We sell to contractors who spray orchards, rice and field crops from the air, moving between plots by pickup several times a day.
We need a battery-powered spraying quadcopter that one trained operator can unload, fill and fly.

1. Volume is 3,000 a year. It is a middle-priced working machine: cost matters, but not ahead of days lost in season.
2. It carries 45 litres (45 kg) of spray liquid.
3. It sprays at least 16 litres a minute in total. Droplet size must be adjustable in flight.
4. With a full tank it hovers for at least 6.5 minutes and lands with a fifth of its charge left. The supply is 69 V, to suit our chargers.
5. Total thrust reaches at least 1.5 times the full take-off weight. Each rotor's mounting must take a peak of 590 N.
6. For transport it fits a space 2.0 m long, 1.1 m wide and 1.0 m high. One person packs it without tools or loose parts. It must refuse to take off unless it is fully set up and secured for flight.
7. With its battery and an empty tank it weighs no more than 60 kg, so that two people can lift it.
8. It lands with a full tank on rough ground, at up to twice its weight.
9. The filling opening takes a 60 mm nozzle, strains the liquid and stands no higher than 0.9 m.
10. One person changes the battery in under a minute, without tools. The battery's housing meets UL 94 V-0.
11. It lives with crop chemicals, dust and rain, and is hosed down daily.
12. It follows terrain and detects obstacles all round.
13. Pumps and tank come off in the field with hand tools, without cutting a hose or wire.

We assemble and test in house. Our suppliers cover machining, sheet metal, casting, forging, extrusion, plastics and rubber moulding, composites, welding, 3D printing, electronics and the usual catalogue parts.

The designer's answer:

## What a full tank asks of the rotors

I allow 51 kg for the aircraft with its battery, so it takes off at 96 kg and each rotor lifts 235 N in hover. The rotors are 1,372 mm across. Ideal power is 235 N × 8.1 m/s of induced flow = 1.9 kW; at a rotor efficiency of 0.74 the shaft needs 2.57 kW, or 13.4 N m at 1,830 rpm. With drive losses and atomizers the aircraft draws about 185 A at 69 V. A 29 Ah pack then gives 29 × 0.8 / 185 h = 7.5 minutes.

A 1.1 m rotor would shorten the arms, but power rises as diameter falls: a quarter more, and about 6.1 minutes. That misses the brief.

Each motor is a direct-drive outrunner rated at 16 N m, with a 35 N m peak. At 2,400 rpm thrust grows to 235 × (2400/1830)² = 404 N and torque to 23 N m. The four then draw about 390 A, which the pack's switch carries for 30 s. The battery plug is rated at 250 A, so such bursts must be tested on it, and a larger one fitted if it overheats.

Each motor cants 5 degrees about its arm. In hover that gives 20 N sideways at 1.1 m: 22 N m of yaw, added to the rotor's own 13 N m.

## Getting three metres into a pickup

Spread, the rotors cover 3.0 by 2.8 m, with about 80 mm between front and rear discs. The arms must fold.

| Choice | Taken | Alternative | Why it loses |
|---|---|---|---|
| Fold direction | Inwards, along the frame | Downwards | A 767 mm arm doesn't fit under a hinge at most 540 mm up |
| Pivots | Leaning 7.5 degrees | Upright | Front tubes would run into the rear hinges |
| Arm tube, 50 × 46 mm | Carbon epoxy, 360 g | Aluminium | 630 g each, over 1 kg more in all |
| Spray | Spinning discs under the rotors | Pressure nozzles on a boom | Droplet size follows flow, and the boom must fold too |
| Tank | Rotational moulding | Blow moulding | Dearer tool, and uneven walls in the deep belly |

The lean makes the front arms rise as they fold and the rear ones dip. A front tube passes the rear hinge about 635 mm above the floor, clear of it by more than 50 mm. The rear arms fold first, and stop before their spray discs reach the skids. Lined jaws on the rails hold the tubes.

## A hinge that holds 450 N m and opens by hand

At 590 N the pivot sees 590 × 0.767 = 450 N m. Two cheeks, 67 mm apart at mid-thickness, carry it as 6.7 kN each. On a 12 mm pin in a 5 mm cheek that is 112 MPa of bearing, against about 500 MPa at yield in the forged 7075 cheeks. Three 8 mm and two 6 mm dowels lead each cheek's load into a heavy corner block and the cross beam; the screws only clamp. The tube sees 590 N × 0.677 m / 3,480 mm³ = 115 MPa at the socket's mouth; its lay-up must also allow for the screw holes just inside.

Motor torque and cant both try to fold the arm: 35 + 39 = 74 N m, or 1.3 kN in the latch link. Lever and link form a toggle that shuts 3 degrees past dead centre, so this load keeps it shut. Two stop screws set the preload and take up wear. A sprung catch is the second lock. Its magnet closes a switch in the arm's collar, and the rotors are enabled only when all four, and the battery's hook, report home.

## 45 kg between two rails

The tank's lower body, 292 mm wide, drops between rails 298 mm apart. Its shoulders rest on four load cells, which also tell how much liquid is left. The liquid sits 75 mm ahead of the middle and the 13.5 kg battery 170 mm behind. With all else centred, emptying the tank shifts the balance back by about 55 mm, which the rotors trim.

Each skid is one 30 mm tube, bent to form two legs and the runner between them. At twice full weight a leg takes 470 N, 158 mm ahead of its root: 74 N m and 82 MPa. At the leg bolt's hole, 470 N × 137 mm / 912 mm³, tripled by the notch, is 212 MPa; 6061-T6 yields at about 275 MPa. On two legs it could pass that, so the bolt must be turned to the tube's sides. Crossbars stop the legs from spreading.

## From tank to droplet

Two pumps hang on necks at the tank's belly, each serving one side through its own flowmeter channel. Vanes of 21 mm radius at 9,000 rpm give about ½ × 1000 × 19.8² Pa = 2 bar with the outlet shut. At 5 litres a minute the 6 mm bore of an arm hose runs at 2.9 m/s. Disc speed sets the droplets. The disc motor's 0.09 N m allows 12,000 rpm at 2.5 litres a minute, but only about 6,000 rpm at 5. A valve at each atomizer stops the drip.

## Current, data and hoses

The battery drops by its handle between two guides onto a floating socket, and a sprung hook holds it. Unhooked, the battery could lift off its plug in flight, so the hook carries a magnet like the arms', and a reed switch glued inside the battery's sealed case reports it home over the sensors' bus. At 14.6 mm the magnet gives 14,400 / (14.6² + 6²)^1.5 = 3.7 mT; while the battery isn't fully down it stays at least 18.3 mm off and gives 2.0 mT at most. The switch closes at 3 mT. The flight board asks for it only before take-off, as the pack's current could disturb it in flight. Two pairs of 16 mm² leads take half the current each to a power board in each beam; 10 AWG leads go on to the rotors. Power, signal and hose run inside the arm tubes and bend round the pivots. Rotor controllers have their own data bus, apart from the sensors' bus. A laser scanner looks ahead, a radar on the rear crossbar looks round, and another under the nose follows the ground.

## Materials and processes at 3,000 a year

| Pieces | Material | Process and what it asks |
|---|---|---|
| Rails, beams, corner blocks | 6061-T6 | Extruded profiles, sawn; screw ports run along the rails |
| Hinge cheeks | 7075-T6 | Forged with 3 degrees of draft, seats faced |
| Sockets, levers, mounts, motor bases, bells, yokes, controller cases | A380 | Die-cast; seats, slots and holes are machined |
| Pins, shafts, blade sleeves | Stainless 420 | Turned, hardened, ground |
| Clips, tees, leg sockets, collars, guides, blades | PA6-GF30 | Injection moulded |
| Nose and tail covers, trays, pod guards | ASA | Injection moulded, 2.5 mm walls |
| Battery case | PC-ABS V0 | Injection moulded |
| Tank | HDPE | Rotational moulding, 3 mm wall; ports cut afterwards |
| Necks; caps and pump parts | HDPE; PP and PP-GF30 | Moulded; closure threads cut on a lathe |
| Skids, crossbars | 6061-T6 tube | Bent, sawn |

At half an hour a tank, one rotational mould needs 1,500 hours a year. Cutting threads saves unscrewing moulds but adds a lathe operation.

## Building and servicing it

The outer cheeks join beams and blocks, the rails are bolted on, and the inner cheeks follow. Then come landing gear, battery guides, arms, trays and looms, tank, pod equipment, propellers, battery and last the tail cover. Pumps and flowmeter have sockets, so the loom stays on the frame. A union nut frees each pump once the ear clamp at its outlet is cut; a new clamp goes on afterwards. With its hoses and plugs off, and the tape that holds the rear hoses to it peeled away, four M6 screws free the tank.

## Check against the brief

| Need | Verdict |
|---|---|
| 3,000 a year, middle price | Processes suit the volume; not costed; price and service life to be worked out before release |
| 45 litres | To be tested: sections give about 45 litres to the brim, with almost nothing spare; the tank must grow about 9 mm taller for each litre of air space |
| 16 L/min, adjustable droplets | 20 L/min expected, with the finest droplets only at half that flow; to be tested |
| 6.5 min hover, 69 V | 7.5 min calculated; to be tested |
| Thrust 1.5 times weight | 4 × 404 / 942 = 1.7 calculated; to be tested |
| 590 N at a mounting | Tube and cheek bearing calculated; drilled tube, cast socket and mount to be load-tested |
| Packed size, lock | Size met: about 1.75 × 0.9 × 0.85 m. Nothing comes off and the latches work by hand; packing by one person to be tried. The rotors stay off until all four arm locks and the battery's hook report home. The hook's switching point is calculated, the arms' still to be worked out; all to be tested |
| 60 kg | 51 kg estimated; to be weighed |
| Landing at twice weight | Tube holds with all four legs loaded; the leg bolts must be turned, then one-sided landings and the nylon leg sockets drop-tested |
| Filling | Met: under 0.78 m high, basket at least 68 mm inside |
| Battery change, V-0 | One hook and one handle; time to be tested. The case's V-0 grade must be rated at its thinnest, 1.3 mm at the tips of its guide ribs |
| Chemicals, washing | Plugs, controllers and motor windings sealed; to be tested. The rotor bearings, open 6004 in the model, must be sealed 6004-2RS, and the power and flight boards need a coating, which it doesn't show |
| Terrain, obstacles | Sensors fitted; coverage to be tested |
| Field service | Met, once spare ear clamps are supplied; the model has none yet |

Weak spots, with the cure each has or still needs:
- The lean puts the stowage jaws far from the rails, and the rear jaws stand 30 mm outboard of the skids' centrelines, where they can be knocked. That stays open: they need a guard, not drawn yet.
- The nylon blades are slender. Spin tension, about 0.2 kg × 0.3 m × 192² = 2.2 kN in hover, carries them more than their stiffness does, so root life needs a spin test. At a rotor's 590 N peak, 1830 × √(590/235) = 2,900 rpm, the tension is 5.5 kN and a thrown blade is deadly, so the test must run beyond that speed; blades that fail it need carbon fibre in place of glass, at a higher price, and the same test.
- The motor windings are open to the air for cooling. A short in one stops its rotor, so each coil is sealed in resin against spray and hose, with the gaps between coils left open for the air.
- With four rotors, losing one loses the aircraft. Its fall can kill, so the flight board must hold it inside a mapped area cleared of people, a function still to be written, with a margin still to be worked out from height and speed; beside roads and houses that may leave an edge unsprayed. That function, its margin and the blades' spin test must be settled before release; the model below has the blades with glass only, not with carbon fibre.

design.py (build123d, millimetres) builds the pieces and their assembly, and ends with product, the parts list, where each made piece names the folder of its shop programs. Its other words: bodies: what moves as one, the first standing still; joins: how the copies of a body hold; joints: a tree, each at 0 in the pose drawn; stops: copies that meet at the end of a range; loops: pins that close a linkage; springs: their two ends; order: each copy with the way it comes from, and how far; show: about six seconds of the product at work; carries: the load of its use; yearly: how many are made in a year; spec: the ratings, loads, sizes and flows of such a product; drives: what moves each axis; tools: tool points with their payload; balances: it walks, flies, swims or balances; harnesses: wires and cables with their ends, holds and runs, cut to length. Part 1 of 5:

FILE: design.py
"""Agricultural spraying quadcopter, 45 litres, with four folding arms. The nose points to -y."""

import math
from collections import defaultdict
from functools import cache

from build123d import *


DRAFT, CAST_DRAFT = 1, 1.5
WALL = 2.5  # covers, trays and guards

# Centre frame
FRAME_Z = 520
RAIL_X, RAIL_W, RAIL_H, RAIL_L = 165, 32, 66, 475
RAIL_SIDE, RAIL_FLANGE, RAIL_PORT = 2.2, 4.5, 24  # walls and screw ports
RAIL_TOP, RAIL_BOTTOM = FRAME_Z + RAIL_H / 2, FRAME_Z - RAIL_H / 2
RAIL_ROW, RAIL_DRAINS = 11.5, (-152, -63, 26)  # screw rows to each side of a rail's middle, and drain holes in the inner one
BEAM_L, BEAM_H, BEAM_REACH, BEAM_FLANGE, BEAM_WEB, WEB_FACE = 297, 62, 30, 5, 5.5, 0.5
BLOCK_X, BLOCK_FLANGE, BLOCK_LUG = (149, 203), 8, 9.5  # a heavy block at each corner leads the arm's bending from the cheeks into the rail
TRUNK_HOLE = (19, -13)  # size and height of the cable way into each rail
COVER_SCREW = (96, -17)  # on a beam's flanges
CABLE_CLIP, CLIP_TAB, BUNDLE_D, GROMMET_X, GROMMET_L = (142, -12, 9), 14, 14.5, 2, 12

# Arm hinges: x runs out along the arm, y toward the latch, z along the pivot
PIVOT_X, PIVOT_Y, PIVOT_RISE = 221, 254.5, 20
PIVOT_LEAN = 7.5
ARM_ANGLE, ARM_L, ARM_OFFSET, ARM_RISE = 37, 767, 20, 3.6
FOLD = {"front": 127, "rear": 121.5}  # a rear arm stops 8 before its spray disc would meet the skid
TUBE_D, TUBE_BORE, TUBE_START, TUBE_PAST = 50, 46, -30, 26
CHEEK_T, CHEEK_RIB, CHEEK_EDGE = 5, 2.5, 45.8
TONGUE = {"inner": (-0.5, -0.5), "outer": (10, 21)}  # rear edge of a cheek over the beam, and over the block; an inner cheek stops short of the block's lug at the rail's end
CHEEK_SCREWS = {"block": (6, [(-194, -8.5), (-176, -21), (-166, -8.5)]), "beam": (5, [(x, y) for x in (-141, -114) for y in (-8, -23)])}
CHEEK_DOWELS = {"block": (8, [(-194, 4), (-194, -21), (-158, -21)]), "beam": (6, [(-127.5, -8), (-127.5, -23)])}
DOWEL_L = {8: 16, 6: 12}
PIN_PRESS = 0.03  # holes for pressed pins are reamed so much under size
STOP_FACE, STOP_PAD, STOP_Y, STOP_Z, STOP_L = 45.8, 55.5, 42, 33.5, 12  # two stop screws set the latch's preload and take up wear
SOCKET_D, SOCKET_AT, SOCKET_BACK, SOCKET_MOUTH, KNUCKLE_D = 57, 50, -36, 40, 24
FOLD_PIN_D, BUSH_D, BUSH_L, POST_D = 12, 14, 12, 8
PIN_L = BEAM_H + 2 * CHEEK_T
# The lever shuts 3 degrees past dead centre and rests on the striker, so that the load in the link keeps it shut; the catch is a second lock
LEVER_PIVOT, LINK_PIN, LUG_PIN, CATCH_PIN = (36, 56), (120, 53), (54, 56.3), (137.5, 63)
LINK_L, LINK_T = math.dist(LINK_PIN, LUG_PIN), 4
CATCH_SWING, SPRING_X, SPRING_Y, SPRING_L, SPRING_PEG = 20, 149.5, 62, 9, 2.15
COLLAR_AT, COLLAR_L, COLLAR_D, STRIKER = 100.5, 15, 56, (88.5, 31.5)
TUBE_SCREW_AT, TUBE_SCREW_SEAT = 13, 30.5  # two screws clock the tube in its socket, and hold it beside the adhesive
SENSOR_AT, SENSOR_D, SENSOR_SEAT, MAGNET_AT, MAGNET = 108.5, 6, 31, (159, 60.5), (4, 12)  # the latch sensor also pegs the collar to the tube
CLIP_Y, CLIP_W, CLIP_SCREW, JAW_R, JAW_LIP, LINER_R = 125.5, 26, 8, 31.2, 8.5, 25.6
JAWS = {"front": (CLIP_W, 4, 258), "rear": (12, 5.2, 217)}  # width, wall, and the angle to which the bracket backs it. The rear arms' jaws reach 30 past the skids

# Landing gear
SKID_D, SKID_WALL, SKID_BEND, SKID_Y = 30, 1.5, 69, -14
LEG_X, LEG_Y, LEG_SPLAY, LEG_RAKE = 170, 184.5, 0.185, 0.59  # splay and rake per millimetre of drop
LEG_SET, LEG_SOCKET_L = 13.5, 58
FOOT_Y, ARCH_Y, ARCH_Z = 267, 163, 125
LEG_SCREWS = [(RAIL_ROW, 26), (-RAIL_ROW, 26), (RAIL_ROW, -24)]
BAR_D, BAR_WALL, FRONT_BAR_Z, REAR_BAR_Z, BAR_GAP = 20, 1.5, 303, 203, 19
TEE_EAR, TEE_PIN, TEE_GAP = (22.5, 22), 42, 0.6
RADAR_X, RADAR_D, RADAR_H, RADAR_SCREW = -17, 78, 62, 20

# Motor pod: x runs out along the tube, z along the rotor axis
CANT = 5
MOUNT_TOP, MOUNT_T, CLAMP_L, CLAMP_GAP = 30.5, 4.5, 50, 1
CLAMP_SCREWS = [(x, y) for x in (-17, 17) for y in (-32, 32)]
MOTOR_SCREWS = [(x, y) for x in (-32.5, 32.5) for y in (-32.5, 32.5)]
PEG_X = -20  # clocks the mount on the tube
MOTOR_D, MOTOR_TOP, RING_Z, RING_H, RING_BORE = 142, 90, 38, 42, 136
STATOR_D, STATOR_BORE, STATOR_Z, STATOR_H, SLOTS, POLES = 130, 84, 45, 25, 36, 42
BEARING_BORE, BEARING_D, BEARING_W, BEARING_Z, BEARINGS = 20, 42, 12, 36, 3  # 6004
HUB_SCREWS = [(x, y) for x in (-16.3, 16.3) for y in (-16.3, 16.3)]
YOKE_TOP, YOKE_T, BLADE_PIVOT, ROOT_R, ROOT_T, WASHER_T, PLATE_T, CAP_T = 110, 5, 49, 19, 12, 1, 4, 4
BLADE_Z = YOKE_TOP + WASHER_T + ROOT_T / 2
PLATE_Z = BLADE_Z + ROOT_T / 2 + WASHER_T
PROP_R, PROP_ANGLE, BLADE_LAG = 686, 19, 2.8
# radius, trailing edge, leading edge, pitch angle, thickness
BLADE_ROWS = [(74, -20, 19, 0, 6.4), (92, -26, 24, 7, 6.4), (110, -33, 28, 14, 6.6), (130, -41, 31, 20, 6.6), (150, -46, 33, 23, 6.6),
              (175, -48, 34, 23, 6.5), (230, -45, 35, 19, 6), (300, -39, 36, 15, 5.5), (400, -31, 36, 11.5, 5), (500, -23, 35, 9, 4.4),
              (560, -18, 34, 8, 4), (600, -16, 32, 7.5, 3.6), (640, -14, 26, 7, 3.2), (668, -14, 20, 7, 2.8), (PROP_R, -14, 15, 7, 2.4)]
ESC_X, ESC_L, ESC_W, ESC_ROOF, ESC_FINS, ESC_TOP = -105, 63, 112, 54.5, 13, 66
ESC_SCREWS = [(ESC_X + x, y) for x in (-26.5, 26.5) for y in (-51, 51)]
ESC_BOARD, ESC_BOARD_Z, ESC_BOARD_SCREWS = (56.4, 104), 47.5, [(x, s * y) for x, y in ((-16.4, 46.5), (23.8, 31)) for s in (-1, 1)]
ESC_SEAL, WELL_WALL, ESC_HEAT = 1.5, 1.3, (17, -9, 15)  # the rubber floor as it is squeezed, and the field of the transistors on the board
GUARD_R, GUARD_W, GUARD_END, GUARD_FLOOR, GUARD_RIM, BAND_H = 88, 130, -140, -19, -1, 10
GUARD_SCREWS = [(-121, y) for y in (-39, 39)]
SKIRT_SCREWS = [(79.5 * math.cos(math.radians(a)), 79.5 * math.sin(math.radians(a))) for a in (-70, -22, 22, 70)]
STRAP_X, STRAP_SPAN = -89, 31.5

# Atomizer, in the pod's frame
COLUMN_D, COLUMN_END = 59, -125
STALK_D, STALK_WALL, STALK_TOP, STALK_END, STALK_BOLT, STALK_VENTS, HEAD_SCREW = 47, 1.5, -100, -255, -116, -168, -247
SPINNER_D, SPINNER_L, SPINNER_SCREW, SPINDLE_D, SPINDLE_FLAT = 36, 62, 9.5, 6, 2.5
DISC_D, DISC_Z, DISC_SCREW_R = 82, -286, 29
VALVE_X, VALVE_TOP, VALVE_END, VALVE_PAD, VALVE_SCREWS = 60, -48, -160, 42, ((8, -86), (-8, -114))
FEED_X, FEED_TOP, FEED_D, FEED_BEND, FEED_RUN, FEED_TIP = 31, -234, 6, 12, 24, 10

# Tank and pumps
TANK_WALL, TANK_ROUND, TANK_SEAT, TANK_W, TANK_FRONT, TANK_BACK, TANK_BOTTOM = 3, 10, 563, 366, -236, 90, 197
CELL_X, CELL_YS, CELL_SCREW = 139, (-200, 56), 28
FILLER, FILLER_TILT, FILLER_D, FILLER_CAP_D = (114, -98, 731), 14, 112, 126
PUMP_AT, PUMP_SLOPE, PUMP_THREAD, NECK_L, PUMP_D = (58, -146, 197), 22, 50, 22, 55
DRAIN_AT, DRAIN_SLOPE, DRAIN_THREAD = (0, 45, 183), 25, 42
VOLUTE_Z, VOLUTE_TOP, OUTLET_Z, PUMP_EAR, PUMP_END = 17.5, 45.5, 30.5, 31.5, 96  # under the volute the union nut has room to come off its thread

# Battery
PACK_Y, PACK_L, PACK_W, PACK_BOTTOM, PACK_SHOULDER, PACK_TOP, PACK_HEAD = 170.5, 230, 145, 335, 580, 624, 292
PACK_SCREWS = [(x, y) for x in (-135, 135) for y in (-58, 58)]
PACK_PLUG_X, GUIDE_SHELF, GUIDE_HALF, GUIDE_SCREWS = 133, 546, 42, (131, 210)
SADDLE_X, SADDLE_END, SADDLE_HALF, SADDLE_T, SADDLE_SCREWS = 144.5, 171, 22, 4, (-17, 17)  # each guide hangs on its rail by a saddle
HOOK_PIVOT, HOOK_W, HOOK_SWING, HOOK_SPRING, PACK_TAB = (149, 563.5), 12, 18, (164, 555.5), (154, 9)  # the battery's latch, in the left saddle
HOOK_MAGNET, HOOK_SENSOR = (155.4, 585), (141, 4, 18, 5)  # a switch inside the battery's case answers to the magnet in the latch: its place, width, length and height
HANDLE_Y, HANDLE_L, HANDLE_W, HANDLE_T, HANDLE_SINK, WELL = -22, 164, 22, 6, 9, (110, 72, 36)

# Nose and tail
NOSE_FLOOR, NOSE_SEAM, NOSE_DECK = 478, 488, 592
NOSE_TOWER, LAMP, MAST, AERIAL = (77, -420), (99, -449, 508), (165, -283), (164, -336)
MAST_D, MAST_TOP, WING_TOP = 62, 671, 566
NOSE_SLOT = (126, -322)
TANK_WAY, RADAR_WAY = ((52, -297), 34, 13.2), ((-62, 304), 16, 4.8)  # place, hole and bore of the grommets in the trays
DAMPER_D, DAMPER_H = 7, 8  # the flight board floats on four of them
FLIGHT_BOARD, FLIGHT_AT, FLIGHT_SCREWS = (130, 70), (0, -350, 497), [(x, y) for x in (-60, 60) for y in (-30, 30)]
POWER_BOARD, POWER_LIFT, POWER_SCREWS = (176, 46), 5, [(x, y) for x in (-52, 52) for y in (-18.5, 18.5)]
POWER_RESTS = [(x, 1) for x in (-81, 81)]  # they back the board where its lugs are screwed on
TAIL_FLOOR, TAIL_SEAM, TAIL_TOP, TAIL_SLOT = 463, 554, 605, (98, 304)
BOARD_T = 1.6

# Electrics. Connectors by their place on a board
PACK_VOLTS, ROTOR_AMPS, PHASE_AMPS = 69, 43, 51  # in a loaded hover: from the supply, and in each phase
ARM_AMPS = ROTOR_AMPS + 2  # with the atomizer
ESC_PADS, ESC_PLUGS = (4.5, 46.5), (1.5, 33.6)
POWER_LUGS = {"J1": (77, -14), "J2": (32, -14), "J3": (-79, 14), "J11": (-68.5, 1), "J4": (79, 14), "J12": (68.5, 1)}
LUG_ROWS, LUG_PITCH, LUG_HOLE = 4, 2.54, 1.5  # the pins of a press-fit terminal
POWER_PORTS = {"J5": (-81.5, -14), "J6": (52, 5), "J7": (-68, -15), "J8": (2, 14), "J9": (36, 14), "J10": (19, 14)}
FLIGHT_PORTS = {"J1": (30, 27), "J2": (18, -27.5), "J3": (0, -27.5), "J4": (0, 27.5), "J5": (-58, 16), "J6": (58, 16), "J7": (-58, -16), "J8": (58, -16), "J9": (-50, 0), "J10": (50, -2)}


# ---------------------------------------------------------------- sketch and feature helpers

def tan(degrees):
    return math.tan(math.radians(degrees))


def polar(r, degrees):
    return r * math.cos(math.radians(degrees)), r * math.sin(math.radians(degrees))


def outline(*corners):
    """A face in XY through corners (x, y), or (x, y, radius) where they are rounded."""
    if sum(a[0] * b[1] - a[1] * b[0] for a, b in zip(corners, corners[1:] + corners[:1])) < 0:
        corners = corners[::-1]
    points, turns = [Vector(*c[:2]) for c in corners], []
    for k, p in enumerate(points):
        r = corners[k][2] if len(corners[k]) > 2 else 0
        u, v = (points[k - 1] - p).normalized(), (points[(k + 1) % len(points)] - p).normalized()
        half = math.acos(max(-1, min(1, u.dot(v)))) / 2
        turns.append((p + u * (r / math.tan(half)), p + (u + v).normalized() * (r / math.sin(half) - r), p + v * (r / math.tan(half))) if r else (p,))
    edges = []
    for a, b in zip(turns, turns[1:] + turns[:1]):
        if len(a) == 3:
            edges.append(Edge.make_three_point_arc(*a))
        if (a[-1] - b[0]).length > 1e-6:
            edges.append(Edge.make_line(a[-1], b[0]))
    return Face(Wire(edges))


def both(*half):
    """The corners of a right half, and their mirror image across x = 0."""
    return [*half, *((-c[0], *c[1:]) for c in half[::-1])]


def across(*half):
    """The corners of an upper half, and their mirror image across y = 0."""
    return [*half, *((c[0], -c[1], *c[2:]) for c in half[::-1])]


def slab(x0, x1, y0, y1, r=0):
    return outline((x0, y0, r), (x1, y0, r), (x1, y1, r), (x0, y1, r))


def hexagon(flats, x=0, y=0, turn=0):
    return outline(*((x + u, y + v) for u, v in (polar(flats / math.sqrt(3), turn + 60 * k) for k in range(6))))


def prism(face, z0, z1, draft=0, on=Plane.XY):
    """The face raised from z0 to z1 on a plane; with draft it narrows toward z1."""
    solid = Solid.extrude(face, (0, 0, abs(z1 - z0)))
    if draft:
        solid = solid.draft([f for f in solid.faces() if abs(f.normal_at().Z) < 0.5], Plane.XY, draft)
    return on.location * Pos(0, 0, z0) * (solid if z1 > z0 else solid.mirror(Plane.XY))


def twin(face, half, draft, on=Plane.XY):
    """The face raised both ways from a parting line."""
    return prism(face, 0, half, draft, on).fuse(prism(face, 0, -half, draft, on))


def cone(d, z0, z1, draft=0, at=(0, 0), on=Plane.XY):
    """A round boss or pin, d across at z0; with draft it narrows toward z1, with negative draft it widens."""
    base, h = Plane((*tuple(at)[:2], z0), x_dir=(1, 0, 0), z_dir=(0, 0, z1 - z0)), abs(z1 - z0)
    return on.location * (Solid.make_cone(d / 2, d / 2 - h * tan(draft), h, base) if draft else Solid.make_cylinder(d / 2, h, base))


def rod(a, b, d):
    a, b = Vector(a), Vector(b)
    return Solid.make_cylinder(d / 2, (b - a).length, Plane(a, z_dir=b - a))


def turned(*profile, angle=360):
    """A profile of (radius, z) corners, revolved about z."""
    return Solid.revolve(Plane.XZ * outline(*profile), angle, Axis.Z)


def seam(a, b, z, into):
    """A styling groove from a to b in a level face at height z; into is +1 if the piece lies above it."""
    a, b = Vector(a), Vector(b)
    return Pos(a) * Rot(0, 0, math.degrees(math.atan2((b - a).Y, (b - a).X))) * prism(slab(0, (b - a).length, -0.8, 0.8), z, z + 0.5 * into, 20)


def facets(faces, radius, inset=0):
    """A convex body bounded by planes (point, outward normal), mirrored across x = 0, with all its edges rounded."""
    solid = Solid.make_box(2400, 2400, 2400, Plane((-1200, -1200, -1200)))
    for point, normal in faces:
        for side in {1, -1 if normal[0] else 1}:
            way = Vector(side * normal[0], *normal[1:]).normalized()
            solid = solid.split(Plane(Vector(side * point[0], *point[1:]) - way * radius, z_dir=way), Keep.BOTTOM)
    return solid.offset_3d([], radius - inset, kind=Kind.ARC)


def wall_of(a, b, z, lean):
    """The plane through the plan line a to b at height z, with the body on its left, leaning in by so many degrees."""
    out = Vector(b[1] - a[1], a[0] - b[0]).normalized()
    return (*a, z), (round(out.X, 9), out.Y, tan(lean))


def cut(*solids):
    add(list(solids), mode=Mode.SUBTRACT)


def keep(solid):
    add(solid, mode=Mode.INTERSECT)


def hole(at, along, d, depth, **how):
    """A hole for the jig: how is tap (with tap_depth if blind), ream or countersink."""
    return dict(at=tuple(Vector(at)), along=tuple(Vector(along).normalized()), d=d, depth=depth, **how)


PITCH = {2.5: 0.45, 3: 0.5, 4: 0.7, 5: 0.8, 6: 1, 8: 1.25, 10: 1.5, 12: 1.75}


def tapped(at, along, size, depth, full=None):
    return hole(at, along, round(size - PITCH[size], 1), depth, tap=size, tap_depth=full or depth)


def drill(holes):
    for h in holes:
        r, on = h["d"] / 2, Plane(h["at"], z_dir=h["along"])
        cut(on.location * turned((0, 0), (r, 0), (r, h["depth"]), (0, h["depth"] + r / tan(59))))
        if size := h.get("tap") or h.get("ream"):
            cut(cone(size, 0, h.get("tap_depth", h["depth"]), on=on))
        if size := h.get("countersink"):
            cut(cone(size, 0, size / 2 - 0.5, 45, on=on))


def drilled(blank, holes):
    with BuildPart() as piece:
        add(blank)
        drill(holes)
    return piece.part


ALONG_X = Plane.YZ  # sketch in (y, z), raised along x
ALONG_Y = Plane.XZ  # sketch in (x, z), raised along -y
UP, DOWN = (0, 0, 1), (0, 0, -1)
FLIP = Rot(180, 0, 0)


def point(place, *at):
    return (place * Pos(*at)).position


def way(place, *direction):
    return point(place, *direction) - place.position


def facing(at, z, x=None):
    return Plane(at, x_dir=x, z_dir=z).location


# ---------------------------------------------------------------- where the main parts lie

HALF_TURN = Pos(0, 0, FRAME_Z) * FLIP * Pos(0, 0, -FRAME_Z)  # the rear of the frame is its front, turned over
BEAM = {"front": Pos(0, -PIVOT_Y, FRAME_Z + PIVOT_RISE)}
BEAM["rear"] = HALF_TURN * BEAM["front"]
LEAN = Rot(PIVOT_LEAN, 0, 0)
LEFT_HINGE = Pos(-PIVOT_X, 0, 0) * Rot(0, 0, 180 + ARM_ANGLE)
RIGHT_HINGE = Pos(PIVOT_X, 0, 0) * Rot(0, 0, -ARM_ANGLE) * FLIP
SIDES = {"left": -1, "right": 1}
ARMS = [(end, side) for end in BEAM for side in SIDES]
TUBES = {arm: "Arm tube " + letter for arm, letter in zip(ARMS, "ABCD")}


def hinge_of(end, side):
    return BEAM[end] * LEAN * (LEFT_HINGE if side == "left" else RIGHT_HINGE)


def tube_in_hinge(side):
    return Pos(SOCKET_AT, ARM_OFFSET, 0) * Rot(0, SIDES[side] * ARM_RISE, 0)


def pod_of(end, side):
    """The pod stands upright on the tube's end, its top canted away from the latch side."""
    tube = hinge_of(end, side) * tube_in_hinge(side)
    out, latch = way(tube, 1, 0, 0), way(tube, 0, 1, 0)
    level = Vector(UP).cross(out).normalized()
    up = out.cross(level) - level * math.copysign(tan(CANT), level.dot(latch))
    return facing(point(tube, ARM_L - SOCKET_AT, 0, 0), up, out)


def spin_of(end, side):
    """+1 for a rotor that turns anticlockwise, seen from above."""
    return SIDES[side] * (1 if end == "rear" else -1)


# ---------------------------------------------------------------- centre frame

RAIL_VOID = across((RAIL_W / 2 - RAIL_SIDE, RAIL_H / 2 - RAIL_FLANGE, 1), (6, RAIL_H / 2 - RAIL_FLANGE, 1), (6, RAIL_PORT - 6, 5),
                   (-6, RAIL_PORT - 6, 5), (-6, RAIL_H / 2 - RAIL_FLANGE, 1), (RAIL_SIDE - RAIL_W / 2, RAIL_H / 2 - RAIL_FLANGE, 1))
PORT_D = 6.8
SUPPLY_SLOT = (38, 100, 20)  # where the front supply enters the right rail


def rail_section():
    return slab(-RAIL_W / 2, RAIL_W / 2, -RAIL_H / 2, RAIL_H / 2, 1), [outline(*RAIL_VOID), *(Face(Wire.make_circle(PORT_D / 2, Plane((0, z)))) for z in (-RAIL_PORT, RAIL_PORT))]


def rail_holes(side):
    out = SIDES[side] * RAIL_ROW
    clips = [(out, y + e) for y in (-CLIP_Y, CLIP_Y) for e in (-CLIP_SCREW, CLIP_SCREW)]
    legs = [(-SIDES[side] * x, SKID_Y + end * (LEG_Y - y)) for end in (-1, 1) for x, y in LEG_SCREWS]
    under = clips + legs + [(-out, y) for y in GUIDE_SCREWS]
    over = clips + [(out, y + e) for y in CELL_YS for e in (-CELL_SCREW, CELL_SCREW)] + [(-out, PACK_Y + y) for y in SADDLE_SCREWS]
    return [*(tapped((x, y, -RAIL_H / 2), UP, 4, RAIL_FLANGE + 2) for x, y in under), *(tapped((x, y, RAIL_H / 2), DOWN, 4, RAIL_FLANGE + 2) for x, y in over),
            *(hole((-out, y, -RAIL_H / 2), UP, 3, RAIL_FLANGE + 2) for y in RAIL_DRAINS),
            *(tapped((0, end * RAIL_L / 2, z), (0, -end, 0), 8, 28, 24) for end in (-1, 1) for z in (-RAIL_PORT, RAIL_PORT))]


def rail(side):
    skin, voids = rail_section()
    with BuildPart() as piece:
        extrude(ALONG_Y * skin, RAIL_L / 2, both=True)
        for void in voids:
            extrude(ALONG_Y * void, RAIL_L / 2, both=True, mode=Mode.SUBTRACT)
        drill(rail_holes(side))
        if side == "right":
            start, end, width = SUPPLY_SLOT
            cut(prism(slab(start, end, -width / 2, width / 2, width / 2), -RAIL_W / 2, RAIL_SIDE + 1 - RAIL_W / 2, 0, ALONG_X))
    return piece.part


def make_left_rail():
    return rail("left")


def make_right_rail():
    return rail("right")


WEB_BACK, BLOCK_BACK = WEB_FACE + BEAM_WEB, PIVOT_Y - RAIL_L / 2
TONGUE_T = CHEEK_T + CHEEK_RIB


def channel(flange, back, root_r):
    """Open toward the nose or tail: its flanges lean with the pivots, its web stands square to the rails. The corners run from the top of its back to the foot of its lower flange."""
    tip = lambda z: (*tuple(point(LEAN, 0, -BEAM_REACH, z))[1:], 0.8)
    outer, inner = BEAM_H / 2, BEAM_H / 2 - flange
    return [on_flange(outer, back, 0.8), tip(outer), tip(inner), on_flange(inner, WEB_FACE, root_r), on_flange(-inner, WEB_FACE, root_r), tip(-inner), tip(-outer)]


def on_flange(z, y, r):
    return y, z / math.cos(math.radians(PIVOT_LEAN)) + y * tan(PIVOT_LEAN), r


def beam_section():
    return [*channel(BEAM_FLANGE, WEB_BACK, 1), on_flange(-BEAM_H / 2, WEB_BACK, 0.8)]


def cheek_seats(part, hands, flange):
    """The holes in both flanges of a beam or block; hand 1 is the left."""
    (size, screws), (d, dowels) = CHEEK_SCREWS[part], CHEEK_DOWELS[part]
    into = lambda hand, x, y, s: (point(LEAN, hand * x, y, s * BEAM_H / 2), way(LEAN, 0, 0, -s))
    return [*(tapped(*into(hand, x, y, s), size, flange + 3) for s in (-1, 1) for hand in hands for x, y in screws),
            *(hole(*into(hand, x, y, s), d - 0.2, flange + 3, ream=d - PIN_PRESS) for s in (-1, 1) for hand in hands for x, y in dowels)]


def beam_holes():
    web = lambda x, z: ((x, WEB_BACK, z), (0, -1, 0))
    return [*cheek_seats("beam", (1, -1), BEAM_FLANGE),
            *(tapped(point(LEAN, e * COVER_SCREW[0], COVER_SCREW[1], s * BEAM_H / 2), way(LEAN, 0, 0, -s), 4, BEAM_FLANGE + 2) for s in (-1, 1) for e in (-1, 1)),
            *(tapped(*web(x, z), 3, BEAM_WEB + 2) for x, z in POWER_SCREWS), *(tapped(*web(s * CABLE_CLIP[0], CABLE_CLIP[2] - CLIP_TAB), 4, BEAM_WEB + 2) for s in (-1, 1))]


def make_beam():
    with BuildPart() as piece:
        extrude(ALONG_X * outline(*beam_section()), BEAM_L / 2, both=True)
        drill(beam_holes())
    return piece.part


LUG_FACE, LUG_END, LUG_SIDE = BLOCK_BACK - BLOCK_LUG, -PIVOT_RISE - RAIL_H / 2, RAIL_X + RAIL_W / 2 + 1


def block_section():
    """The beam's channel with heavy walls, and a lug that reaches to the rail's far screw."""
    return [*channel(BLOCK_FLANGE, BLOCK_BACK, 2), on_flange(-BEAM_H / 2, LUG_FACE, 1.5), (LUG_FACE, LUG_END, 0.8), (BLOCK_BACK, LUG_END, 0.8)]


def block_holes(hand):
    back = lambda z, d: hole((-hand * RAIL_X, BLOCK_BACK, z), (0, -1, 0), d, BLOCK_BACK - WEB_FACE + 0.5)
    return [*cheek_seats("block", (hand,), BLOCK_FLANGE), *(back(z - PIVOT_RISE, 8.5) for z in (-RAIL_PORT, RAIL_PORT)), back(TRUNK_HOLE[1], TRUNK_HOLE[0])]


def corner_block(hand):
    near, far = (-hand * x for x in BLOCK_X)
    with BuildPart() as piece:
        add(prism(outline(*block_section()), near, far, 0, ALONG_X))
        cut(LEAN * prism(slab(-hand * LUG_SIDE, 2 * far, -40, 40), -BEAM_H / 2, -BEAM_H))  # beside the rail the lug makes way for the cheek
        drill(block_holes(hand))
    return piece.part


def make_block_a():
    return corner_block(1)


def make_block_b():
    return corner_block(-1)


def in_beam(x, y, *radius):
    """A point of the left hinge, in the plane of the beam's flange."""
    return (*tuple(point(LEFT_HINGE, x, y, 0))[:2], *radius)


CHEEK_REAMED = [*((d, [in_beam(*at)]) for at, d in (((0, 0), FOLD_PIN_D), (LEVER_PIVOT, POST_D))), *CHEEK_DOWELS.values()]
CHEEK_DRILLED = [(size + 0.5, places) for size, places in CHEEK_SCREWS.values()]
CHEEK_HOLES = [*(hole((*at, 0), UP, d - 0.2, TONGUE_T, ream=d) for d, places in CHEEK_REAMED for at in places), *(hole((*at, 0), UP, d, TONGUE_T) for d, places in CHEEK_DRILLED for at in places)]


@cache
def cheek_forging(kind, stock=0):
    (on_beam, on_block), side = TONGUE[kind], -LUG_SIDE - 1
    rear = [(side, 24.5, 3), (side, on_block, 6)] if kind == "inner" else [(-200, 24.5, 10), (-190, on_block, 10), (-151, on_block, 4), (-143, on_beam, 8)]
    edge = outline((-107, on_beam, 3), (-107, -31, 3), (-200, -31, 6), (-203, -73, 8), (-220, -81, 8), in_beam(CHEEK_EDGE, 48), in_beam(CHEEK_EDGE, 0, 12),
                   in_beam(29, -27, 6), in_beam(-2, -29, 6), *rear)
    pivot = in_beam(0, 0)
    with BuildPart() as piece:
        add(prism(edge, 0, TONGUE_T, 3))
        cut(prism(outline((-203, 40), (-203, -27, 6), (-185, -45), (-185, -100), (-300, -100), (-300, 40)), CHEEK_T, TONGUE_T + 1, -30))  # the tongue stays thick
        if stock:
            add(prism(edge, 0, -stock, 3))
        add(cone(25, CHEEK_T, TONGUE_T, 10, pivot))
        for a, b in (((0, 0), (34, -8)), ((0, 0), (24, 34)), ((0, 0), (-3, -23)), ((0, 0), (-22, -4)), ((0, 0), (-11, 18)), ((38, -4), (38, 38)), ((30, 41), (-4, 28))):
            a, b = Vector(in_beam(*a)), Vector(in_beam(*b))
            add(Pos(a) * Rot(0, 0, math.degrees(math.atan2((b - a).Y, (b - a).X))) * prism(slab(0, (b - a).length, -1.8, 1.8, 1.5), CHEEK_T, TONGUE_T - 0.5, 10))
        cut(cone(16, CHEEK_T, TONGUE_T, -10, pivot))  # seat of the pivot screw
    return piece.part


@cache
def make_cheek_a():
    return drilled(cheek_forging("outer"), CHEEK_HOLES)


def make_cheek_b():
    return mirror(make_cheek_a(), Plane.YZ)


@cache
def make_cheek_c():
    return drilled(cheek_forging("inner"), CHEEK_HOLES)


def make_cheek_d():
    return mirror(make_cheek_c(), Plane.YZ)


def pin_holes(size):
    return [tapped((0, 0, s * PIN_L / 2), (0, 0, -s), size, 2.5 * size, 1.8 * size) for s in (-1, 1)]


def pin_with_tapped_ends(d, size):
    with BuildPart() as piece:
        Cylinder(d / 2, PIN_L)
        chamfer(piece.edges().filter_by(GeomType.CIRCLE), 0.5)
        drill(pin_holes(size))
    return piece.part


RUNNING_FIT = 0.04


def make_fold_pin():
    return pin_with_tapped_ends(FOLD_PIN_D - RUNNING_FIT, 8)


def make_lever_post():
    return pin_with_tapped_ends(POST_D - RUNNING_FIT, 5)


# ---------------------------------------------------------------- arm root and latch

KNUCKLE_HALF, FORK_HALF, FORK_SLOT, FORK_FLOOR = BEAM_H / 2 - 1.25, 8, LINK_T + 0.4, 49.5
TUBE_SEAT_D = TUBE_D + 0.2  # room for the adhesive
SOCKET_HOLES = [hole((0, 0, KNUCKLE_HALF), DOWN, BUSH_D - 0.2, 2 * KNUCKLE_HALF + 2, ream=BUSH_D), hole((*LUG_PIN, FORK_HALF + 1), DOWN, 4.8, 2 * FORK_HALF + 3, ream=5 - PIN_PRESS)]
STOP_SEATS = {z: Pos(STOP_PAD - STOP_Z * tan(CAST_DRAFT), STOP_Y, z * STOP_Z) * Rot(0, 90 - z * CAST_DRAFT, 0) for z in (1, -1)}  # square to the drafted pads
STOP_HOLES = [tapped(seat.position, way(seat, *DOWN), 5, 10) for seat in STOP_SEATS.values()]
STOP_REACH = 8.88  # from a pad's face to the cheek's edge


def tube_screws(side):
    """The seats of the two screws, with z out of them."""
    return [tube_in_hinge(side) * top * Pos(TUBE_SCREW_AT, 0, TUBE_SCREW_SEAT) for top in (Location(), FLIP)]


def tube_screw_holes(side):
    return [tapped(seat.position, way(seat, *DOWN), 5, 7.5) for seat in tube_screws(side)]


def socket_bore(side):
    """What the long slide leaves: it draws square to the pivot, and the tube's slanted seat is bored out of it."""
    return cone(TUBE_D - 3.8, SOCKET_AT + SOCKET_MOUTH + 3, SOCKET_AT + SOCKET_BACK - 2, DRAFT, (ARM_OFFSET, point(tube_in_hinge(side), 15, 0, 0).Z), ALONG_X)


def fork_core():
    return prism(slab(45.5, 74, -2.1, 2.1), -90, -FORK_FLOOR - 0.4, 0.6, ALONG_Y)


def socket_pockets():
    """Four triangles that leave an X of ribs in the inner wall."""
    corners = [((17, 24), (39, 24), (28, 5)), ((17, -24), (39, -24), (28, -5)), ((14, 19), (14, -19), (25, 0)), ((44, 21), (44, -21), (31, 0))]
    return [prism(outline(*((x, z, 1.2) for x, z in c)), 13.5, 8.8, 3, ALONG_Y) for c in corners]


@cache
def socket_casting(side):
    tube = tube_in_hinge(side)
    flange = slab(STOP_FACE, STOP_FACE + 6, -12.6, STOP_Y + 3, 1.5)
    with BuildPart() as piece:
        add(tube * cone(SOCKET_D, SOCKET_BACK - 6, SOCKET_MOUTH, on=ALONG_X))
        keep(twin(slab(SOCKET_AT + SOCKET_BACK, 120, -40, 80), 40, CAST_DRAFT))
        for z in (-1, 1):
            add(cone(KNUCKLE_D + 1, 0, z * (KNUCKLE_HALF + 0.6), CAST_DRAFT))
        add(twin(outline((0, -12), (48, -13.4), (48, -6), (20, -6), (20, 14), (14.5, 14), (6, 4)), KNUCKLE_HALF - 1, CAST_DRAFT))  # inner wall and root rib
        add(twin(flange, PIN_L / 2, CAST_DRAFT))  # stop flange
        add(twin(slab(STOP_FACE, STOP_PAD, STOP_Y - 6, STOP_Y + 6, 1.5), STOP_Z + 5, CAST_DRAFT))  # pads of the stop screws
        add(twin(outline((47, 44), (47.5, 62.5, 5.5), (60, 62.5, 5.5), (70, 44)), FORK_HALF, 3))  # lug for the link
        add([seat * cone(10.5, 0, -5, -8) for seat in tube_screws(side)])
        for z in (-1, 1):
            cut(cone(11.6, 0, z * (KNUCKLE_HALF + 1), -1.5), *(cone(d, z * (KNUCKLE_HALF + 1), z * end, 2, at) for d, end, at in ((6.4, 2.5, (13.2, -5)), (5.4, 20.5, (14.6, 3.4)))))  # cored
        cut(socket_bore(side), fork_core(), *socket_pockets())
    return piece.part


def root_socket(side):
    with BuildPart() as piece:
        add(socket_casting(side))
        cut(tube_in_hinge(side) * cone(TUBE_SEAT_D, TUBE_START, SOCKET_MOUTH + 1, on=ALONG_X))
        cut(*(cone(KNUCKLE_D + 2, z * KNUCKLE_HALF, z * BEAM_H) for z in (-1, 1)))
        cut(prism(slab(40, 80, FORK_FLOOR, 70), -FORK_SLOT / 2, FORK_SLOT / 2))
        drill(SOCKET_HOLES + STOP_HOLES + tube_screw_holes(side))
    return piece.part


def make_socket_a():
    return root_socket("left")


def make_socket_b():
    return root_socket("right")


LEVER_HALF, LEVER_GAP = 11, 7.6
LEVER_REST = ARM_OFFSET + STRIKER[1] + 2.05  # its flanges lie on the striker
LEVER_EDGE = [(27, 48.5), (42, 48.5), (46, 49.5), (104, 49.5), (112, 46.5), (126, 46.5), (131, LEVER_REST), (142, LEVER_REST), (146, 57), (150, 71), (168, 75.5), (184, 78)]
LEVER_HOLES = [hole((*LEVER_PIVOT, BEAM_H / 2), DOWN, POST_D - 0.2, BEAM_H + 2, ream=POST_D),
               *(hole((*at, LEVER_HALF + 1), DOWN, d - 0.2, 2 * LEVER_HALF + 4, ream=d - PIN_PRESS) for at, d in ((LINK_PIN, 5), (CATCH_PIN, 4)))]


def lever_channel():
    """The room between the lever's flanges, open toward the tube; it narrows to carry the link's pin close to the link."""
    side = outline((20, 40), (20, 75), (44, 75), (46, 64), (100, 61), (122, 60), (134, 69), (144, 71), (150, 71), (150, 40))
    x, wide, narrow = LINK_PIN[0], LEVER_GAP + 0.6, LINK_T / 2 + 0.6
    front = outline(*across((10, 26.5), (45, 26.5, 8), (88, wide, 20), (x - 7, wide), (x - 5.5, narrow), (x + 5.5, narrow), (x + 7, wide), (160, wide)))
    return prism(side, -40, 40) & prism(front, -44, -76, DRAFT, ALONG_Y)


@cache
def lever_casting():
    back = [(184, 80.5), (168, 79.3, 30), (149, 75.4, 20), (132.5, 72, 8), (121, 63.2, 12), (100, 64.2), (46, 67.2), (29, 66, 7)]
    front = outline(*across((20, BEAM_H / 2 - 0.3), (46, BEAM_H / 2 - 0.3, 10), (89, LEVER_HALF + 0.5, 20), (150, LEVER_HALF + 0.5), (190, LEVER_HALF + 3)))
    with BuildPart() as piece:
        add(prism(outline(*LEVER_EDGE, *back), -40, 40))
        keep(prism(front, -44, -84, DRAFT, ALONG_Y))
        cut(lever_channel())
        add(cone(3.7, -SPRING_Y - SPRING_L - 2, -SPRING_Y - SPRING_L + SPRING_PEG, 3, (SPRING_X, 0), ALONG_Y))  # spring peg and stop
        add(cone(6.5, -SPRING_Y - SPRING_L - 2.5, -SPRING_Y - SPRING_L, 3, (SPRING_X, 0), ALONG_Y))
    return piece.part


def make_lever():
    return drilled(lever_casting(), LEVER_HOLES)


LINK_HOLES = [hole((x, 0, LINK_T / 2), DOWN, 4.9, LINK_T + 2, ream=5.05) for x in (0, LINK_L)]
LINK_EDGE = across((-5, 5, 5), (LINK_L + 5, 5, 5))


def make_link():
    with BuildPart() as piece:
        extrude(outline(*LINK_EDGE), LINK_T / 2, both=True)
        drill(LINK_HOLES)
    return piece.part


CATCH_HALF = 7


def make_catch():
    """The striker bears 1 beyond the pivot, so a pull on the lever draws the hook shut; the tail is its stop while the lever is open."""
    x, y = CATCH_PIN
    hook = Pos(x, y) * outline((-1, -3), (3.6, -7), (3.6, -13.56), (-0.8, -13.56), (-0.8, -14.9), (3.6, -17.2), (7, -17.2, 1), (7.2, -1))
    tail = Pos(x, y) * outline((-2, 3.5), (-4.5, 5.2), (-8.1, 2.5), (-7, 0.6), (-3, 0))
    trigger = outline((x + 1, y + 2), (SPRING_X - 4, SPRING_Y), (159, SPRING_Y), (171, 59, 30), (183, 60), (183, 57.4), (171, 55.8, 30), (158, 58.4), (x + 3, 58.4))
    with BuildPart() as piece:
        add([cone(10, 0, z * CATCH_HALF, DRAFT, CATCH_PIN) for z in (-1, 1)])
        add([twin(face, CATCH_HALF - 1, DRAFT) for face in (hook, tail)])
        add(twin(trigger, CATCH_HALF - 0.5, DRAFT))
        add([cone(MAGNET[0] + 3.6, 0, z * (CATCH_HALF - 0.3), DRAFT, MAGNET_AT) for z in (-1, 1)])
        cut(*(cone(MAGNET[0] + 0.06, 0, z * CATCH_HALF, -0.6, MAGNET_AT) for z in (-1, 1)))
        add(cone(3.7, 1 - SPRING_Y, -SPRING_Y - SPRING_PEG, 0, (SPRING_X, 0), ALONG_Y))  # spring peg and stop
        cut(*(cone(4.2, 0, z * CATCH_HALF, -0.6, CATCH_PIN) for z in (-1, 1)), *(cone(2.2, z, z * CATCH_HALF, -DRAFT, (x + 4.8, y - 2.6)) for z in (-1, 1)))  # bore, and coring
    return piece.part


SPRING_D, SPRING_WIRE = 5, 0.5


def make_catch_spring():
    with BuildPart() as piece:
        add(cone(SPRING_D, 0, SPRING_L))
        cut(cone(SPRING_D - 2 * SPRING_WIRE, 0, SPRING_L))
    return piece.part


EAR_HALF = 22.5
COLLAR_HOLES = [hole((STRIKER[0] - COLLAR_AT, STRIKER[1], EAR_HALF + 1), DOWN, 3.8, 2 * EAR_HALF + 3, ream=3.93),
                tapped((SENSOR_AT - COLLAR_AT, SENSOR_SEAT, 0), (0, -1, 0), SENSOR_D, 8)]


@cache
def collar_moulding():
    """Its origin lies on the tube's axis, at the ring's inner end."""
    with BuildPart() as piece:
        add(cone(COLLAR_D + 0.4, 0, COLLAR_L, DRAFT, on=ALONG_X))
        for z in (-1, 1):
            ear = outline((19, z * (EAR_HALF - 4.2)), (STRIKER[1] + 4.5, z * (EAR_HALF - 4.2), 1), (STRIKER[1] + 4.5, z * EAR_HALF, 1), (14.5, z * EAR_HALF))
            add([prism(ear, 0, reach, 0.6, ALONG_X) for reach in (STRIKER[0] - COLLAR_AT - 5, 8)])
        add(prism(slab(26, SENSOR_SEAT + 0.1, -6, 6, 1), 0, COLLAR_L - 0.5, 0.6, ALONG_X))  # pad of the latch sensor
        cut(cone(TUBE_D + 0.1, 0, COLLAR_L, -0.6, on=ALONG_X))
    return piece.part


def make_collar():
    return drilled(collar_moulding(), COLLAR_HOLES)


CLIP_HOLES = [hole((RAIL_ROW, y, z * (RAIL_H / 2 + 5)), (0, 0, -z), 4.5, 6) for z in (-1, 1) for y in (-CLIP_SCREW, CLIP_SCREW)]
CLIP_LIP, CLIP_CELL, CLIP_RIB, LINER_FLARE = 3.5, 11.4, 2, 12.5


def jaw_of(end):
    """The jaw's centre, out from the rail's middle and toward the folded tube."""
    tube = hinge_of("front", "left") * Rot(0, 0, -FOLD[end]) * tube_in_hinge("left")
    along = way(tube, 1, 0, 0)
    at = tube.position + along * ((CLIP_Y - tube.position.Y) / along.Y)
    return Vector(round(-at.X - RAIL_X + 0.5, 1), round(at.Z - FRAME_Z, 1))


def jaw_section(r0, r1):
    """A C about the origin, open toward +x; its lips reach past the tube's middle and spring 2.6 apart to let it in."""
    lip = lambda r, s: Vector(JAW_LIP, s * math.sqrt(r ** 2 - JAW_LIP ** 2))
    return Face(Wire([Edge.make_three_point_arc(lip(r1, 1), (-r1, 0), lip(r1, -1)), Edge.make_line(lip(r1, -1), lip(r0, -1)),
                      Edge.make_three_point_arc(lip(r0, -1), (-r0, 0), lip(r0, 1)), Edge.make_line(lip(r0, 1), lip(r1, 1))]))


@cache
def clip_moulding(end):
    """x runs out from the rail's middle, z toward the jaw."""
    w, h, jaw, (width, wall, backed) = RAIL_W / 2, RAIL_H / 2, jaw_of(end), JAWS[end]
    foot = outline((6, h), (w, h), (w, -h), (6, -h), (6, -h - CLIP_LIP), (w + CLIP_LIP, -h - CLIP_LIP, 3), (w + CLIP_LIP, h + CLIP_LIP, 3), (6, h + CLIP_LIP))
    lower, upper = (tuple(jaw + Vector(polar(JAW_R + 1.5, a)))[:2] for a in (backed, 168))
    arm = outline((w + 1.8, -h), (w + 8, -h), (47, 30, 30), lower, tuple(jaw)[:2], upper, (w + 1.8, h + 2))
    face, pitch = CLIP_W / 2 - 1, CLIP_CELL + CLIP_RIB
    field = prism(Face(arm.outer_wire().offset_2d(-CLIP_RIB)), face, 1.5, 0.6, ALONG_Y) - cone(2 * (JAW_R + wall) + 0.05, face, 1.5, -0.6, jaw, ALONG_Y)
    grid = [prism(hexagon(CLIP_CELL, 25 + i * pitch * math.sqrt(3) / 2, (j + i % 2 / 2) * pitch - (28.5 if end == "front" else 30.5)), face, 1.5, 0.6, ALONG_Y) for i in range(6) for j in range(10)]
    cells = [cell for full in grid if (part := full & field) for cell in part.solids() if cell.volume > 60]
    with BuildPart() as piece:
        add(twin(foot, CLIP_W / 2, 0.6, ALONG_Y))
        add(twin(arm, face, 0.6, ALONG_Y))
        cut(cone(2 * JAW_R + 2, -CLIP_W, CLIP_W, 0, jaw, ALONG_Y))
        add(twin(Pos(jaw) * jaw_section(JAW_R, JAW_R + wall), width / 2, 0.6, ALONG_Y))
        cut(*cells, *(cell.mirror(Plane.XZ) for cell in cells))  # honeycomb
    return piece.part


def make_upper_clip():
    return drilled(clip_moulding("front"), CLIP_HOLES)


def make_lower_clip():
    return drilled(clip_moulding("rear"), CLIP_HOLES)


def jaw_liner(end):
    """Its bore flares both ways, because the folded tubes lie aslant."""
    half = JAWS[end][0] / 2
    with BuildPart() as piece:
        add(twin(jaw_section(LINER_R - 1, JAW_R - 0.05), half, 0.6, ALONG_Y))
        cut(*(cone(2 * LINER_R, 0, z * half, -LINER_FLARE, on=ALONG_Y) for z in (-1, 1)))
    return piece.part


def make_upper_liner():
    return jaw_liner("front")


def make_lower_liner():
    return jaw_liner("rear")


# ---------------------------------------------------------------- landing gear

LEG_WAY = Vector(-LEG_SPLAY, -LEG_RAKE, -1).normalized()  # of the front left leg


def on_skid(y, z):
    """A point in the plane of the left skid, from the middle of that skid."""
    return Vector(-LEG_X - LEG_SPLAY * (RAIL_BOTTOM - z), y, z)


def leg_at(z):
    return on_skid(-LEG_Y - LEG_RAKE * (RAIL_BOTTOM - z), z)


def skid_corners():
    half = [leg_at(RAIL_BOTTOM) + LEG_WAY * LEG_SET, leg_at(SKID_D / 2), on_skid(-FOOT_Y, SKID_D / 2), on_skid(-ARCH_Y, ARCH_Z)]
    return half + [Vector(p.X, -p.Y, p.Z) for p in half[::-1]]


LEG_BOLT = LEG_WAY.cross(Vector(1, 0, 0)).normalized()  # square to the leg and to the crossbar
LEG_BOLT_AT = 42


def skid_holes():
    at = leg_at(RAIL_BOTTOM) + LEG_WAY * LEG_BOLT_AT - LEG_BOLT * (SKID_D / 2)
    return [hole((at.X, s * at.Y, at.Z), (LEG_BOLT.X, s * LEG_BOLT.Y, LEG_BOLT.Z), 5.3, SKID_D + 2) for s in (-1, 1)]


def make_skid():
    corners = skid_corners()
    with BuildPart() as piece:
        with BuildLine() as path:
            FilletPolyline(*corners, radius=SKID_BEND)
        with BuildSketch(Plane(corners[0], z_dir=LEG_WAY)):
            Circle(SKID_D / 2)
            Circle(SKID_D / 2 - SKID_WALL, mode=Mode.SUBTRACT)
        sweep(path=path.wire())
        drill(skid_holes())
    return piece.part


LEG_ROOT = Vector(RAIL_X - LEG_X, 0, 0)
LEG_AXIS = Plane(LEG_ROOT, x_dir=LEG_BOLT, z_dir=LEG_WAY)
LEG_FLANGE, LEG_BOLT_HALF = 4, 19.5
LEG_HOLES = [*(hole((x, y, 0), DOWN, 4.5, LEG_FLANGE + 0.5) for x, y in LEG_SCREWS),
             hole(LEG_AXIS.from_local_coords((-LEG_BOLT_HALF - 1, 0, LEG_BOLT_AT)), LEG_BOLT, 5.3, 2 * LEG_BOLT_HALF + 3)]


@cache
def leg_socket_moulding():
    """Its origin lies on the rail's underside; the mould opens along the leg."""
    shift = LEG_WAY * (LEG_FLANGE / -LEG_WAY.Z)
    rims = [slab(-26, 16, -28, 31.6, 5).outer_wire(), Pos(shift) * slab(-25.8, 15.8, -27.8, 31.4, 4.8).outer_wire()]
    with BuildPart() as piece:
        add(cone(SKID_D + 7.4, -14, LEG_SOCKET_L, 0.6, on=LEG_AXIS))
        add(prism(slab(-LEG_BOLT_HALF - 0.6, LEG_BOLT_HALF + 0.6, -5.5, 5.5, 1), -14, LEG_BOLT_AT + 8, 0.6, LEG_AXIS))  # pads for bolt and nut
        split(bisect_by=Plane.XY.offset(-1), keep=Keep.BOTTOM)
        add(Solid.make_loft(rims, ruled=True))
        cut(cone(SKID_D - 0.35, -14, LEG_SOCKET_L + 1, -0.55, on=LEG_AXIS).split(Plane.XY.offset(-3.4), Keep.BOTTOM))
    return piece.part


@cache
def make_leg_socket_a():
    return drilled(leg_socket_moulding(), LEG_HOLES)


def make_leg_socket_b():
    return mirror(make_leg_socket_a(), Plane.YZ)


BAR_WAY = Vector(polar(1, math.degrees(math.asin(-LEG_WAY.X))))  # the crossbar in the tee's plane; the leg runs along y
TEE_SCREWS = [(TEE_EAR[0], TEE_EAR[1] + 3), (TEE_EAR[0], 3 - TEE_EAR[1]), (-TEE_EAR[0], 3), tuple(BAR_WAY * TEE_PIN)[:2]]
TEE_BOSS = (7, 7, 7, 14)


def tee_seats():
    return [cone(SKID_D, -80, 80, on=ALONG_Y), rod(BAR_WAY * 8, BAR_WAY * 110, BAR_D)]


@cache
def make_tee_a():
    reach = BAR_WAY * 54
    with BuildPart() as piece:
        add(cone(SKID_D + 6, -40, 40, on=ALONG_Y))
        add(rod((0, 0, 0), BAR_WAY * 60, BAR_D + 6))
        add(prism(outline((10, -27), (TEE_EAR[0] + 6, -27, 5), (TEE_EAR[0] + 6, 33, 5), (10, 33)), 0, 4.4, DRAFT))
        add(prism(slab(-TEE_EAR[0] - 6, -10, -4, 10, 5), 0, 4.4, DRAFT))
        add([cone(10, 0, top, DRAFT, at) for at, top in zip(TEE_SCREWS, TEE_BOSS)])
        keep(prism(outline((-30, -28), (reach.X + 6.3, -28), (reach.X - 4.2, 34), (-30, 34)), TEE_GAP, 30, DRAFT))
        cut(*tee_seats())
        cut(*(cone(4.4, 0, 16, -0.6, at) for at in TEE_SCREWS))
    return piece.part


def make_tee_b():
    return mirror(make_tee_a(), Plane.XY)


def bar_length(z):
    return round(2 * (-leg_at(z).X - BAR_GAP))

def bar_holes(z):
    through = Vector(1, 0, 0).cross(LEG_WAY).normalized()
    peg = [hole((-RADAR_X, 0, BAR_D / 2), DOWN, 4.2, 3)] if z == REAR_BAR_Z else []
    return [*(hole(Vector(s * (-leg_at(z).X - TEE_PIN), 0, 0) - through * (BAR_D / 2), through, 4.5, BAR_D + 2) for s in (-1, 1)), *peg]


def crossbar(z):
    with BuildPart() as piece:
        with BuildSketch(ALONG_X):
            Circle(BAR_D / 2)
            Circle(BAR_D / 2 - BAR_WALL, mode=Mode.SUBTRACT)
        extrude(amount=bar_length(z) / 2, both=True)
        drill(bar_holes(z))
    return piece.part


def make_front_bar():
    return crossbar(FRONT_BAR_Z)


def make_rear_bar():
    return crossbar(REAR_BAR_Z)


def saddle_seat(d, foot):
    half = d / 2 - foot * tan(DRAFT)
    return [cone(d, -60, 60, on=ALONG_X), prism(slab(-60, 60, -half, half), foot, 0, DRAFT)]


def saddle(d, span, foot, width):
    """A clamp over a tube that runs along x; its two feet lie at the height foot, and the screws draw them down."""
    r = d / 2
    with BuildPart() as piece:
        add(cone(d + 6, -width, width, on=ALONG_X))
        split(bisect_by=Plane.XY, keep=Keep.TOP)
        add(prism(slab(-width, width, -r - 3 - foot * -tan(DRAFT), r + 3 + foot * -tan(DRAFT)), foot, 0, DRAFT))
        add(prism(slab(-width, width, -span - 5.5, span + 5.5), foot, foot + 4, DRAFT))
        keep(prism(slab(-width / 2, width / 2, -span - 6, span + 6, 4), foot, d, DRAFT))
        cut(*saddle_seat(d, foot))
        cut(*(cone(4.4, foot, foot + 5, -0.6, (0, y)) for y in (-span, span)))
    return piece.part


def make_radar_saddle():
    """Its peg keeps the radar upright on the bar."""
    with BuildPart() as piece:
        add(saddle(BAR_D, RADAR_SCREW, 0.5 - BAR_D / 2, 30))
        add(cone(4.1, BAR_D / 2 + 0.5, BAR_D / 2 - 3, DRAFT))
    return piece.part


# ---------------------------------------------------------------- motor pod

MOUNT_UNDER = MOUNT_TOP - MOUNT_T
MOUNT_HOLES = [*(tapped((x, y, CLAMP_GAP), UP, 5, 17, 13) for x, y in CLAMP_SCREWS), *(tapped((x, y, MOUNT_TOP), DOWN, 4, MOUNT_T + 2) for x, y in GUARD_SCREWS),
               *(tapped((STRAP_X, y, CLAMP_GAP), UP, 4, 14, 10) for y in (-STRAP_SPAN, STRAP_SPAN))]


def mount_pockets():
    """They keep the saddle's wall even."""
    shell = cone(TUBE_D + 7, -60, 60, on=ALONG_X) + cone(BEARING_D + 1, 40, 0, -3)
    return [prism(slab(-22, 22, s * 10, s * 27, 1.5), MOUNT_TOP, 16, 3) - shell for s in (-1, 1)]


def esc_wells(grow):
    """Round the wire pads and the sealed plug at each end of the controller's board."""
    (x, y), (u, v) = ESC_PADS, ESC_PLUGS
    left, right, far, near, w = x - 15.3 - grow, x + 15 + grow, y + 4 + grow, y - 4.5 - grow, 5.6 + grow
    corners = [(left, near, 2), (u - w, near, 1), (u - w, v - 7 - grow, 1), (u + w, v - 7 - grow, 1), (u + w, near, 1), (right, near, 2), (right, far, 2), (left, far, 2)]
    return [outline(*((ESC_X + a, s * b, r) for a, b, r in corners)) for s in (-1, 1)]


@cache
def mount_casting():
    x0, x1, y = ESC_X - ESC_L / 2, ESC_X + ESC_L / 2, ESC_W / 2
    plate = outline(*across((x0, y, 4), (x1, y, 4), (x1, 30, 5), (-42, 30, 3), (-42, 40.5, 6), (41, 40.5, 8)))
    with BuildPart() as piece:
        add(prism(plate, MOUNT_UNDER, MOUNT_TOP, CAST_DRAFT))
        add(prism(slab(-CLAMP_L / 2, CLAMP_L / 2, -29.5, 29.5, 2), MOUNT_UNDER, CLAMP_GAP, CAST_DRAFT))  # saddle
        add([cone(12, MOUNT_UNDER, CLAMP_GAP, CAST_DRAFT, at) for at in CLAMP_SCREWS])
        add(prism(slab(STRAP_X - 3, STRAP_X + 3, -STRAP_SPAN, STRAP_SPAN), MOUNT_UNDER, CLAMP_GAP, CAST_DRAFT))  # second saddle, under the controller
        add([cone(10.5, MOUNT_UNDER, CLAMP_GAP, CAST_DRAFT, (STRAP_X, y)) for y in (-STRAP_SPAN, STRAP_SPAN)])
        cut(cone(TUBE_D, x0 - 1, 60, on=ALONG_X), *mount_pockets())
        cut(*(cone(3.8, CLAMP_GAP, 14, 2, at) for at in CLAMP_SCREWS), *(cone(7, MOUNT_TOP, 21.5, 3, (x, y * 1.02)) for x, y in CLAMP_SCREWS))  # cored bosses
        cut(*(cone(6, MOUNT_TOP, 18, 3, (STRAP_X, y)) for y in (-STRAP_SPAN, STRAP_SPAN)))
        add(cone(5, MOUNT_UNDER, TUBE_D / 2 - 2, 3, (PEG_X, 0)))
        add(cone(BEARING_D - 0.15, MOUNT_TOP, BEARING_Z - WAVE_H, CAST_DRAFT))  # centres the motor and carries the wave spring
        cut(cone(33, MOUNT_UNDER + 1.5, BEARING_Z, -CAST_DRAFT))
        cut(*(prism(window, MOUNT_UNDER, MOUNT_TOP, -CAST_DRAFT) for window in (*esc_wells(0.4), slab(-70, -46, -18, 18, 5))))
        cut(prism(slab(-127, -96, -20, 20, 4), MOUNT_TOP, MOUNT_UNDER + 2.5, 10))
        cut(*(cone(d, MOUNT_UNDER, MOUNT_TOP, -CAST_DRAFT, at) for d, places in ((5.4, MOTOR_SCREWS), (3.3, ESC_SCREWS)) for at in places))
    return piece.part


def make_motor_mount():
    return drilled(mount_casting(), MOUNT_HOLES)


def make_grommet():
    """It grips the harness in the tube's end. It is slit by hand to go round it, and drawn closed."""
    r, grip = TUBE_BORE / 2 + 0.15, BUNDLE_D / 2
    with BuildPart() as piece:
        add(turned((grip, 0), (r - 0.6, 0), (r, GROMMET_L), (r - 2.8, GROMMET_L), (r - 3.2, 3), (grip + 3, 3), (grip + 2.8, GROMMET_L), (grip + 0.15, GROMMET_L)))
    return piece.part


def make_tube_strap():
    return saddle(TUBE_D, STRAP_SPAN, -0.5, 28)


STOCK = 0.5  # left on cast faces that are turned
BASE_FLANGE, BASE_FLANGE_D, BASE_TOP = 6, 103, BEARING_Z + BEARINGS * BEARING_W + 3.5
BASE_HOLES = [tapped((x, y, MOUNT_TOP), UP, 5, BASE_FLANGE + 2) for x, y in MOTOR_SCREWS]
STATOR_SEAT = STATOR_BORE - 0.06  # room for the retaining compound
BEARING_SEAT, WAVE_H = BEARING_D - 0.025, 1.5  # N7 for bearings with C3 play: it still grips when the stator has warmed it. A wave spring keeps the outer rings up against the lip


def base_windows():
    sector = outline(*(polar(r, a) + (2,) for r, a in ((28, -24.5), (28, 24.5), (39, 26.5), (39, 0), (39, -26.5))))
    return [Rot(0, 0, 60 * k) * prism(sector, STATOR_Z + STATOR_H, MOUNT_TOP - STOCK, DRAFT) for k in range(6)]
